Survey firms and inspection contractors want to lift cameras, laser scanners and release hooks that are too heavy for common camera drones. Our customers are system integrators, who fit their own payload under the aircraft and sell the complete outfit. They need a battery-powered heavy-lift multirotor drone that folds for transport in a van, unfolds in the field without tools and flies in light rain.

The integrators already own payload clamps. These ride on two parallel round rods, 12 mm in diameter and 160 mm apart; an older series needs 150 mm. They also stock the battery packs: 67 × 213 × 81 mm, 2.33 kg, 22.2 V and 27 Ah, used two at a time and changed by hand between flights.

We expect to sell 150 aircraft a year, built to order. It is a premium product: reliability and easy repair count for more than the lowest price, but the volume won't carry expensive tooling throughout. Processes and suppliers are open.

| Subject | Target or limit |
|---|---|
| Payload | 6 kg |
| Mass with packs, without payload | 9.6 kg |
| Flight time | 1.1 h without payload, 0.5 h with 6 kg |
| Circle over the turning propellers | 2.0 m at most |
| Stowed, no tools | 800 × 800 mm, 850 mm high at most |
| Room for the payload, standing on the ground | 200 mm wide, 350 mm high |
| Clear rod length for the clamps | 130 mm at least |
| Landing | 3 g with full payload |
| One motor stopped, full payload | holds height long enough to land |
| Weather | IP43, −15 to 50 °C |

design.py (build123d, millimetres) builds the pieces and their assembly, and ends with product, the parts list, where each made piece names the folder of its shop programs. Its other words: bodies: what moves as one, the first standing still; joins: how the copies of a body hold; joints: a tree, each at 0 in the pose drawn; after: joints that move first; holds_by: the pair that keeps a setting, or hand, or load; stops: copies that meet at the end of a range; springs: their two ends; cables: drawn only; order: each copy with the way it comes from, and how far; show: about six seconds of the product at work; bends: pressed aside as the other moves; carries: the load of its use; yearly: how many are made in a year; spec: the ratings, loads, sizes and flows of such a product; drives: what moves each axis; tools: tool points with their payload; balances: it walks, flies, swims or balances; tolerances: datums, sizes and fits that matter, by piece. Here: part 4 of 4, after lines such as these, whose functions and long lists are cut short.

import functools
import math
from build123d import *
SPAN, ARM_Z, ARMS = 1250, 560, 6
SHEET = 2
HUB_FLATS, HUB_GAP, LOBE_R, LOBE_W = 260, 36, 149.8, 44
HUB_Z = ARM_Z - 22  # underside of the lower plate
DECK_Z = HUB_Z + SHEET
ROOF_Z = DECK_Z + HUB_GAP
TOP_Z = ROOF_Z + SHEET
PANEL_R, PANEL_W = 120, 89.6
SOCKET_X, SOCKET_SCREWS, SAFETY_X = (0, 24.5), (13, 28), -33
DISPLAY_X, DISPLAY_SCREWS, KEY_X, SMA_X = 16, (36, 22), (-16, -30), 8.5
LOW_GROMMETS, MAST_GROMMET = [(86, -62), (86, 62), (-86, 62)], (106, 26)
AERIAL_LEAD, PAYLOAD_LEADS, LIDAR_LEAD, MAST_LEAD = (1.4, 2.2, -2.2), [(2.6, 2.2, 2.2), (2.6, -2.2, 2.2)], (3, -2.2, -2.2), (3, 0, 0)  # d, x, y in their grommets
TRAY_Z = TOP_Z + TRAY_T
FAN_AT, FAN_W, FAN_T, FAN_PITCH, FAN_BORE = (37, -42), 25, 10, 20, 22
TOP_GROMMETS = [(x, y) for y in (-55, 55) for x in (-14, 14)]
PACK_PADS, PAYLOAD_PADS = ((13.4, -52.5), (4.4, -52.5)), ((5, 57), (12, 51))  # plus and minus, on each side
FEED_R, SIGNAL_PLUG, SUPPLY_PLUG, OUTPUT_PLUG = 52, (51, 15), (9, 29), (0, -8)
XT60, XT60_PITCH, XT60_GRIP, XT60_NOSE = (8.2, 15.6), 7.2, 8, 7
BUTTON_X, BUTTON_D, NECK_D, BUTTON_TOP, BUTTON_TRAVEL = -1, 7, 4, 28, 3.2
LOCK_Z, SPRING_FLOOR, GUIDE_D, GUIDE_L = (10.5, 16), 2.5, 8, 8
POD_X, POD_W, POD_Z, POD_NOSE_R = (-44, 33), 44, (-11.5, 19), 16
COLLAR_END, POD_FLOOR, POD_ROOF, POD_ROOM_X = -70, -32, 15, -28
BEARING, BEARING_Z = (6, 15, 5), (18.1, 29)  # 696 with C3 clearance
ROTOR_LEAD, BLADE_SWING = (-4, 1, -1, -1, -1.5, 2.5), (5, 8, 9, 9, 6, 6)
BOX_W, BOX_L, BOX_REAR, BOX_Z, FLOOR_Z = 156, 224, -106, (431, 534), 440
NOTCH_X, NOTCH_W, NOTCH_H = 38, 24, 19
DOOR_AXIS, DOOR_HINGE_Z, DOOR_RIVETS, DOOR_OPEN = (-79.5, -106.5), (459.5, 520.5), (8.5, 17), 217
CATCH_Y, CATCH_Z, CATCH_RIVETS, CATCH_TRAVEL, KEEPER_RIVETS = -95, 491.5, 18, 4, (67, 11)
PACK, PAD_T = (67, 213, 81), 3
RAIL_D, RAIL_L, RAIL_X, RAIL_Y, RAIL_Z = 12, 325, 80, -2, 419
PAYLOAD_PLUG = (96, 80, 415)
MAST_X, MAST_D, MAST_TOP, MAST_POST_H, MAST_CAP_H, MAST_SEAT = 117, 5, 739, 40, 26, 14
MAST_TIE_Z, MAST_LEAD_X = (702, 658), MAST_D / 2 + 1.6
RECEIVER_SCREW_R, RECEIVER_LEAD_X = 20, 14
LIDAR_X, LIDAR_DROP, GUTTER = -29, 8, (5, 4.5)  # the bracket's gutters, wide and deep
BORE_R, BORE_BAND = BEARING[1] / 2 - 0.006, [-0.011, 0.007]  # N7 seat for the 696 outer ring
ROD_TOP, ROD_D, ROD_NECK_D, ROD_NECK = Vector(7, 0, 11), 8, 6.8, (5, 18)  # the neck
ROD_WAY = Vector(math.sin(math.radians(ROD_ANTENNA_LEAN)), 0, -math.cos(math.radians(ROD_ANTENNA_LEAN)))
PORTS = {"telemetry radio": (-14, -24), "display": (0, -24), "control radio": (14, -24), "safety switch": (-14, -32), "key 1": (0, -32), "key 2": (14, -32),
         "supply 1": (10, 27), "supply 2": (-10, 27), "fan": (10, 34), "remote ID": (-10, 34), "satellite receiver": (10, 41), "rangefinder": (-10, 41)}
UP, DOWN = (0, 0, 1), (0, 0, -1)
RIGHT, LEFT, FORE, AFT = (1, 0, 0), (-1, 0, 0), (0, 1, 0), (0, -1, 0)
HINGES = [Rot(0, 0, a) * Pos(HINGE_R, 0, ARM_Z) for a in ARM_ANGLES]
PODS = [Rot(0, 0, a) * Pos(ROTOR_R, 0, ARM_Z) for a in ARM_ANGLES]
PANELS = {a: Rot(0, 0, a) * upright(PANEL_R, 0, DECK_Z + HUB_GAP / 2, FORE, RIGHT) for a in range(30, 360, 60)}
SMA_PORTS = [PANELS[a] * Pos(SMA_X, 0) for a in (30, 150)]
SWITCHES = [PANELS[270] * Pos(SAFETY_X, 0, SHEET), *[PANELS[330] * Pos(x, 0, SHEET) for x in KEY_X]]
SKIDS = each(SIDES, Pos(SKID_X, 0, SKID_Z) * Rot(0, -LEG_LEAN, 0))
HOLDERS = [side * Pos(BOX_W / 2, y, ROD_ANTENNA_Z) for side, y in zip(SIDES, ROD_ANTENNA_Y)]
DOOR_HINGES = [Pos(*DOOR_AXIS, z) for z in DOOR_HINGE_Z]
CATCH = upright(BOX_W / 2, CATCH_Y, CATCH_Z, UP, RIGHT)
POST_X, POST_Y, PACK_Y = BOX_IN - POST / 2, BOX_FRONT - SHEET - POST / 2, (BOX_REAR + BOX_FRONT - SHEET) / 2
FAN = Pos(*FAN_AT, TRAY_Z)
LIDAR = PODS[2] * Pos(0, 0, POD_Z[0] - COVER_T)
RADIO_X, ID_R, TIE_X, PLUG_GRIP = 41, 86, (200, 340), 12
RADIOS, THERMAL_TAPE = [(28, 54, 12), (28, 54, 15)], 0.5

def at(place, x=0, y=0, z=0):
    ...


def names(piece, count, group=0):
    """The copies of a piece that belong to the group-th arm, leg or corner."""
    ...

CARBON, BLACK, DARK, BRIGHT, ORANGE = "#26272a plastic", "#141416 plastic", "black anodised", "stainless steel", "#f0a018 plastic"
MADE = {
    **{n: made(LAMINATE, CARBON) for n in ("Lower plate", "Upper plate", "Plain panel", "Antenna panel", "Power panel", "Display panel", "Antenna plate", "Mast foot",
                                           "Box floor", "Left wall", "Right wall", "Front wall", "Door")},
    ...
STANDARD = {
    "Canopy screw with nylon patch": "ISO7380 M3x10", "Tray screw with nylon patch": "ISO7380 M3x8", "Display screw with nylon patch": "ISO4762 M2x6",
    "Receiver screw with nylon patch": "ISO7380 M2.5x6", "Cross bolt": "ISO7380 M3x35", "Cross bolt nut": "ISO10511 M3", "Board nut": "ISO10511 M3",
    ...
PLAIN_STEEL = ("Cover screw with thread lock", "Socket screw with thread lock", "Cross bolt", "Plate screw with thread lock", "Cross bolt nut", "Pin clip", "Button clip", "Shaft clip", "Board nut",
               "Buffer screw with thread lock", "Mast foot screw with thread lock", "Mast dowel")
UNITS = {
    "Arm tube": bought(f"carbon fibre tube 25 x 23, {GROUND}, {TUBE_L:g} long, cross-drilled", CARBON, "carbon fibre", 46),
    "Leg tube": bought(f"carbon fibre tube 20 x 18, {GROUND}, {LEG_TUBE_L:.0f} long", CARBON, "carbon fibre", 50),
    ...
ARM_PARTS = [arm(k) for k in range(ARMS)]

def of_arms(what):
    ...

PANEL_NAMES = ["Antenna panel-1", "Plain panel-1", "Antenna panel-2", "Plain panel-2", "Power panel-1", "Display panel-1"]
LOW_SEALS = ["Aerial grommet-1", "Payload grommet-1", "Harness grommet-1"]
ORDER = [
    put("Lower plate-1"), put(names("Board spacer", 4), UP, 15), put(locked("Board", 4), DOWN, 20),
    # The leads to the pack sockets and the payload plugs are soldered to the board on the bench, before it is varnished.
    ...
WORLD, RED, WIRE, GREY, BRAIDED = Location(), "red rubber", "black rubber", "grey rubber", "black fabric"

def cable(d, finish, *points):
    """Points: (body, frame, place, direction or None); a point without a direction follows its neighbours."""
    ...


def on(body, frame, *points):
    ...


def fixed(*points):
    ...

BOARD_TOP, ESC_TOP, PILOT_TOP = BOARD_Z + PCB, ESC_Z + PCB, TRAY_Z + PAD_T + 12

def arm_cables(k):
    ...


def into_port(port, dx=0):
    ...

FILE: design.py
def to_autopilot(grommet, dx, dy, port, pole=0):
    """Up through a grommet of the tray and down into a socket of the autopilot."""
    (x, y), (u, v) = TOP_GROMMETS[grommet], PORTS[port]
    return [*fixed((x + dx, y + dy, TOP_Z - 2, UP), (x + dx, y + dy, TRAY_Z + 14, UP), ((x + u) / 2, (y + v) / 2, PILOT_TOP + 13)), *into_port(port, pole)]


def out_of_hub(grommet, lead):
    (x, y), (_, dx, dy) = LOW_GROMMETS[grommet], lead
    return fixed((x + dx, y + dy, DECK_Z + 2, DOWN), (x + dx, y + dy, HUB_Z - 3, DOWN))


def hub_cables():
    found, plug_y, radio_z = [], -PANEL_R - 5 - PLUG_GRIP + 3, TRAY_Z + THERMAL_TAPE
    for s, port in zip((-1, 1), SOCKET_X):
        for pole, finish, (px, py), (qx, qy), lead in zip((1, -1), (RED, WIRE), PACK_PADS, PAYLOAD_PADS, PAYLOAD_LEADS):
            x, z, pin = s * NOTCH_X - 3 * pole, 521, DECK_Z + HUB_GAP / 2 + 5.5 * pole
            found.append(cable(5, WIRE, *fixed((x, PACK_Y - PACK[1] / 2, z, AFT), (x, BOX_REAR - 4, z, AFT), ((x + port) / 2 - 1.4 * pole, plug_y + 5, z + 4), (port - 2.7 * pole, plug_y, DECK_Z + HUB_GAP / 2 - 11.2, UP))))
            found.append(cable(5, finish, *fixed((port, 15 - PANEL_R, pin, FORE), ((port + s * px) / 2, -84, 562 + 3 * pole), (s * px, py - 13, 564, FORE), (s * px, py, BOARD_TOP, DOWN))))
            found.append(cable(lead[0], WIRE, *fixed((s * qx, qy, BOARD_TOP, UP), (s * 24, 66 + 3 * pole, 556), (s * 70, 70 + 2 * pole, 552)), *out_of_hub(1 + (s < 0), lead),
                               *fixed((s * PAYLOAD_PLUG[0] + XT60_PITCH / 2 * pole, PAYLOAD_PLUG[1], PAYLOAD_PLUG[2] + 9, DOWN))))
    for k, s in enumerate((1, -1)):  # the two 5 V supplies, and the leads of the rod antennas
        found.append(cable(2.6, GREY, *fixed((s * SUPPLY_PLUG[0], SUPPLY_PLUG[1], BOARD_TOP, UP), (s * 11, 45, 565)), *to_autopilot(3 - k, 0, -2, f"supply {k + 1}")))
        (x, y), (gx, gy) = TOP_GROMMETS[3], LOW_GROMMETS[2 * k]
        under = [(15, 40, 568), (36, 8, 568), (58, -24, 567)] if s > 0 else [(-14, 76, 571), (-52, 76, 572)]
        found.append(cable(AERIAL_LEAD[0], WIRE, *fixed((RADIO_X + 2 * s, 31, radio_z + RADIOS[1][2] / 2, FORE), (32, 50, TRAY_Z + 11), (x + 2.4, y + s, TRAY_Z + 2, DOWN), (x + 2.4, y + s, TOP_Z - 2, DOWN),
                                                        *under, (gx - s * 5, gy * 0.85, 560)), *out_of_hub(2 * k, AERIAL_LEAD), *([] if s > 0 else fixed((-80.5, 66, 516))), *on("frame", HOLDERS[k], (*ROD_TOP, tuple(ROD_WAY)))))
    servo, (x, y), (u, v), (mx, my) = TRAY_Z + PAD_T + 9, TOP_GROMMETS[0], TOP_GROMMETS[2], MAST_GROMMET
    found += [
        cable(3, GREY, *fixed((*OUTPUT_PLUG, BOARD_TOP, UP), (-6, -22, 569), (-11, -44, 568), (x, y + 1.5, TOP_Z - 2, UP), (x, y + 1.5, TRAY_Z + 4, UP), (-10, -46, servo + 2), (-8, -38, servo, FORE))),
        cable(MAST_LEAD[0], WIRE, *fixed((MAST_X + RECEIVER_LEAD_X, 0, MAST_TOP + SHEET, DOWN), (MAST_X + RECEIVER_LEAD_X, 0, MAST_TOP - 3, DOWN), (MAST_X + 7.5, 0, MAST_TOP - MAST_CAP_H + 1),
                                         (MAST_X + MAST_LEAD_X, 0, MAST_TIE_Z[0] + 3, DOWN), (MAST_X + 7, 0, sum(MAST_TIE_Z) / 2, DOWN), (MAST_X + MAST_LEAD_X, 0, MAST_TIE_Z[1], DOWN),
                                         (MAST_X + 6, 8, 618), (mx, my, TOP_Z + 4, DOWN), (mx, my, ROOF_Z - 2, DOWN), (88, 36, 566), (56, 50, 563), (28, 57, 563)),
              *to_autopilot(3, -1, 1.6, "satellite receiver")),
        cable(LIDAR_LEAD[0], WIRE, *on("arm 3", LIDAR, (LIDAR_X - 10, 0, -LIDAR_DROP - 6, LEFT), (COLLAR_END + 2, 0, -6)), *on("arm 3", HINGES[2], *[(x + 1.5, 0, -14.1, LEFT) for x in reversed(TIE_X)], (45, 0, -26)),
              *on("frame", HINGES[2], (-6, 0, -35, LEFT)), *fixed((-82, 124, 524), (-87, 98, 524), (-88, 72, 524)), *[(*p[:3], UP) for p in reversed(out_of_hub(2, LIDAR_LEAD))],
              *fixed((-66, 56, 562), (-30, 58, 562.5)), *to_autopilot(2, 1, 1.6, "rangefinder")),
        cable(1.8, WIRE, *fixed((-RADIO_X, 31, radio_z + RADIOS[0][2] / 2, FORE), (-31, 50, TRAY_Z + 10), (u - 2.4, v + 0.5, TRAY_Z + 2, DOWN), (u - 2.4, v + 0.5, TOP_Z - 2, DOWN), (-33, 53, 566), (-62, 45, 566)),
              *on("frame", SMA_PORTS[1], (0, 0, -9, UP))),
        cable(1.8, WIRE, *on("frame", Rot(0, 0, 30), (ID_R, 21, DECK_Z + 6, FORE), (ID_R + 9, 26, 552), (ID_R + 13, 14, 557)), *on("frame", SMA_PORTS[0], (0, 0, -9, UP))),
        cable(1.6, GREY, *on("frame", Rot(0, 0, 30), (ID_R, -12, DECK_Z + 7, UP), (ID_R - 8, -12, 567)), *fixed((48, 22, 571), (10, 38, 570)), *to_autopilot(2, 2.4, -1, "remote ID")),
        cable(2, GREY, *on("frame", PANELS[330], (DISPLAY_X, 0, -6, DOWN)), *fixed((70, -46, 566), (34, -55, 564)), *to_autopilot(1, -1.5, 1.5, "display")),
        *[cable(1.6, GREY, *fixed((s * RADIO_X, 5 - length / 2, radio_z + h - 4, UP), (s * 28, -23, PILOT_TOP + 11)), *into_port(port))
          for s, (_, length, h), port in zip((-1, 1), RADIOS, ("telemetry radio", "control radio"))],
        *[cable(0.9, finish, *on("frame", FAN, (-FAN_W / 2 + 1, FAN_W / 2 - 6 + pole / 2, FAN_T, UP)), *fixed((24.5 + pole / 2, -14, PILOT_TOP + 2, FORE), (24.5 + pole / 2, 20, PILOT_TOP + 6, FORE),
                                                                                                              (16, 32, PILOT_TOP + 11)), *into_port("fan", 0.6 * pole))
          for pole, finish in ((-1, RED), (1, WIRE))]]
    for switch, (grommet, dx, aside), port in zip(SWITCHES, ((0, 0, -4), (1, -1.2, 3), (1, 1.2, 3)), ("safety switch", "key 1", "key 2")):
        for pole, finish in ((-1, RED), (1, WIRE)):
            found.append(cable(0.9, finish, *on("frame", switch, (2.5 * pole, 0, -19, DOWN), (2.5 * pole + aside, 6, -28)),
                               *fixed((2 * TOP_GROMMETS[grommet][0] + pole, -62, 562)), *to_autopilot(grommet, dx + 0.6 * pole, -2.2, port, 0.6 * pole)))
    return found


def plating(name, what):
    """Fasteners stand in the weather."""
    return {"finish": BRIGHT if name in PLAIN_STEEL else "black zinc flake"} if what.startswith(("ISO", "DIN", "TAPPING")) else {}


def all_six(joint, value):
    return {joint.format(k + 1): value for k in range(ARMS)}


def blades_at(angle):
    return {f"blade {k + 1}{i}": angle - swing for k, swing in enumerate(BLADE_SWING) for i in "ab"}


product = {
    "name": "Heavy-lift folding hexacopter drone",
    "yearly": 150,  # built to order
    "pieces": {**{n: {"folder": n.lower().replace(" ", "_"), **how} for n, how in MADE.items()}, **{n: {"bought": what, **plating(n, what)} for n, what in STANDARD.items()}, **UNITS},
    "bodies": {"frame": [], **{name: members for parts in ARM_PARTS for name, members in parts["bodies"].items()},
               "door": ["Door-1", *names("Door leaf", 2), "Keeper-1", *names("End pad", 2, 1), "Strobe tape-1", "Strobe-1", *names("Rivet", 10)[6:], *names("Keeper rivet", 2)], "catch": ["Catch plunger-1"]},
    "joins": [
        # The plugs hold by their sprung contacts, and the motor shafts are a push fit in their bearings
        *of_arms("joins"), *[[g, "Lower plate-1", "snap"] for g in LOW_SEALS], ["Mast grommet-1", "Upper plate-1", "snap"],
        *[[g, "Avionics tray-1", "snap"] for g in names("Tray grommet", 4)], *[[t, "Mast-1", "tie"] for t in names("Mast tie", 2)],
        *[[panel, plate, "glue"] for panel in PANEL_NAMES for plate in ("Lower plate-1", "Upper plate-1")], ["Display window-1", "Display panel-1", "glue"],
        *[[seal, panel, "glue"] for k, panel in enumerate(PANEL_NAMES) for seal in names("Corner seal", 2, k)],
        ["Mast dowel-1", "Mast post-1", "press"], ["Mast dowel-2", "Mast cap-1", "press"],
        *[[a, b, "glue"] for chain in (
            ("Avionics tray-1", "Autopilot pad-1", "Autopilot-1"), ("Avionics tray-1", "Thermal tape-1", "Telemetry radio-1"), ("Avionics tray-1", "Thermal tape-2", "Control radio-1"),
            ("Lower plate-1", "Radio tape-1", "Remote ID module-1"), ("Mast post-1", "Mast-1", "Mast cap-1"), ("Upper plate-1", "Canopy gasket-1"),
            ("Door-1", "Strobe tape-1", "Strobe-1"), ("Top bar-1", "Top pad-1"), ("Top bar-2", "Top pad-2")) for a, b in zip(chain, chain[1:])],
        *[[c, wall, "glue"] for wall, stuck in (("Box floor-1", names("Runner", 4)), ("Front wall-1", names("End pad", 2)), ("Door-1", names("End pad", 2, 1)),
                                                ("Right wall-1", names("Side pad", 2)), ("Left wall-1", names("Side pad", 2, 1))) for c in stuck],
        *[[f"Battery-{k + 1}", r, "rests"] for k in (0, 1) for r in names("Runner", 2, k)], *[[f"Pack strap-{n}", f"Battery-{n}", "tie"] for n in (1, 2)],
        *[[t, "Arm tube-3", "tie"] for t in names("Cable tie", len(TIE_X))], ["Leg strap-1", "Leg tube-3", "tie"],
        *[[f"{a}-{i}", f"{b}-{i}", how] for a, b, how in (("Battery plug", "Power socket", "press"), ("Rod antenna", "Antenna holder", "snap")) for i in (1, 2)],
        *[join for i in range(4) for join in (
            [f"Rail sleeve-{i + 1}", f"Rail hanger-{i + 1}", "press"], [f"Payload rail-{i // 2 + 1}", f"Rail sleeve-{i + 1}", "press"], [f"Foot-{i + 1}", f"Skid-{i // 2 + 1}", "press"],
            [f"Leg tube-{i + 1}", f"Leg mount-{i // 2 + 1}", "clamp"], [f"Leg tube-{i + 1}", f"Skid tee-{i + 1}", "clamp"], [f"Skid-{i // 2 + 1}", f"Skid tee-{i + 1}", "glue"])]],
    "joints": [
        *of_arms("joints"),
        {"name": "catch", "type": "slide", "on": "frame", "moves": "catch", "at": at(CATCH), "axis": RIGHT, "range": [0, CATCH_TRAVEL], "holds_by": ["Catch body-1", "Catch plunger-1"]},
        {"name": "door", "type": "hinge", "on": "frame", "moves": "door", "at": at(DOOR_HINGES[0]), "axis": DOWN, "range": [0, DOOR_OPEN], "after": {"catch": CATCH_TRAVEL},
         "holds_by": ["Catch plunger-1", "Keeper-1"]}],
    "stops": [*of_arms("stops"), {"joint": "door", "at": 0, "between": ["Door-1", "Right wall-1"]}, {"joint": "door", "at": DOOR_OPEN, "between": ["Strobe-1", "Leg tube-4"]}],
    "bends": of_arms("bends"),
    "springs": [{"copy": f"Latch spring-{k + 1}", "from": ["frame", at(h, BUTTON_X, 0, SPRING_FLOOR)], "to": [f"button {k + 1}", at(h, BUTTON_X, 0, LOCK_Z[0])]} for k, h in enumerate(HINGES)],
    "drives": [{"joint": f"rotor {n}", "by": [f"Stator core-{n}", f"Magnet ring-{n}"], "rated": 0.9, "peak": 1.45, "speed": 4300 * 6} for n in range(1, ARMS + 1)],
    "tools": [{"on": "Payload rail-1", "at": [0, RAIL_Y, RAIL_Z], "payload_kg": 6}],  # it hangs midway between both rails
    "carries": [{"on": names("Payload rail", 2), "newtons": 59}],
    "balances": True,  # it flies
    # 22.2 V, 150 A lasting and 260 A for 10 s: two packs, each through an XT90 plug and 10 AWG to the power board and its shunts. Their protection opens only on a short circuit.
    #   It feeds six speed controllers, each behind a 40 A fuse and an XT60 plug (14 AWG pairs in the arms), and two XT60 payload plugs, each behind a 10 A fuse.
    # Each speed controller gives 25 A lasting (0.92 N m at 0.0367 N m/A); its shunt holds it to 40 A (1.47 N m), and its thermistor cuts it back when hot.
    #   It has three 16 AWG phase leads with bullet plugs from its motor, a pair to its lamp board, and a signal pair through the power board to the autopilot.
    # 5 V, 2 x 2 A through their plugs, 1.8 A drawn: two regulators on the power board, each with a lead to the autopilot, which supplies radios, remote ID,
    #   satellite receiver, rangefinder, display and fan, each from a socket of its own.
    # The safety switch is an input of the autopilot and inhibits all six motor signals; pulling both plugs cuts the drives. The strobe has a cell of its own.
    "cables": [*[c for k in range(ARMS) for c in arm_cables(k)], *hub_cables()],
    "tolerances": {"Motor base": {"features": [{"at": [0, 0, BEARING_Z[1]], "d": 2 * BORE_R, "size": BORE_BAND}]}},
    "order": ORDER,
    "show": [
        {"move": {**blades_at(90), **all_six("latch {}", BUTTON_TRAVEL)}, "seconds": 0.7},
        {"move": all_six("fold {}", 70), "seconds": 1.1},
        {"move": all_six("fold {}", 0), "seconds": 1.1},
        {"move": {**blades_at(0), **all_six("latch {}", 0)}, "seconds": 0.7},
        {"light": True, "seconds": 0.2},
        {"move": all_six("rotor {}", 1800), "seconds": 2.7, "steady": True}],
    "spec": {"grams": 9566, "volts": 22.2, "watts": 1060, "run_hours": 1.1,  # without a payload; 2200 W and half an hour with 6 kg
             "ip": 43, "use": "outdoor", "celsius": [-15, 50], "rpm": 3100,
             "size": [SPAN, None, None],
             "loads": [{"on": "Pod-1", "newtons": 48, "way": UP, "at": at(PODS[0], z=POD_Z[1])},  # full thrust
                       {"on": "Skid-1", "newtons": 230, "way": UP, "at": at(SKIDS[0])}]},  # landing at 3 g with the payload at the target mass; 250 N at the mass as modelled
}
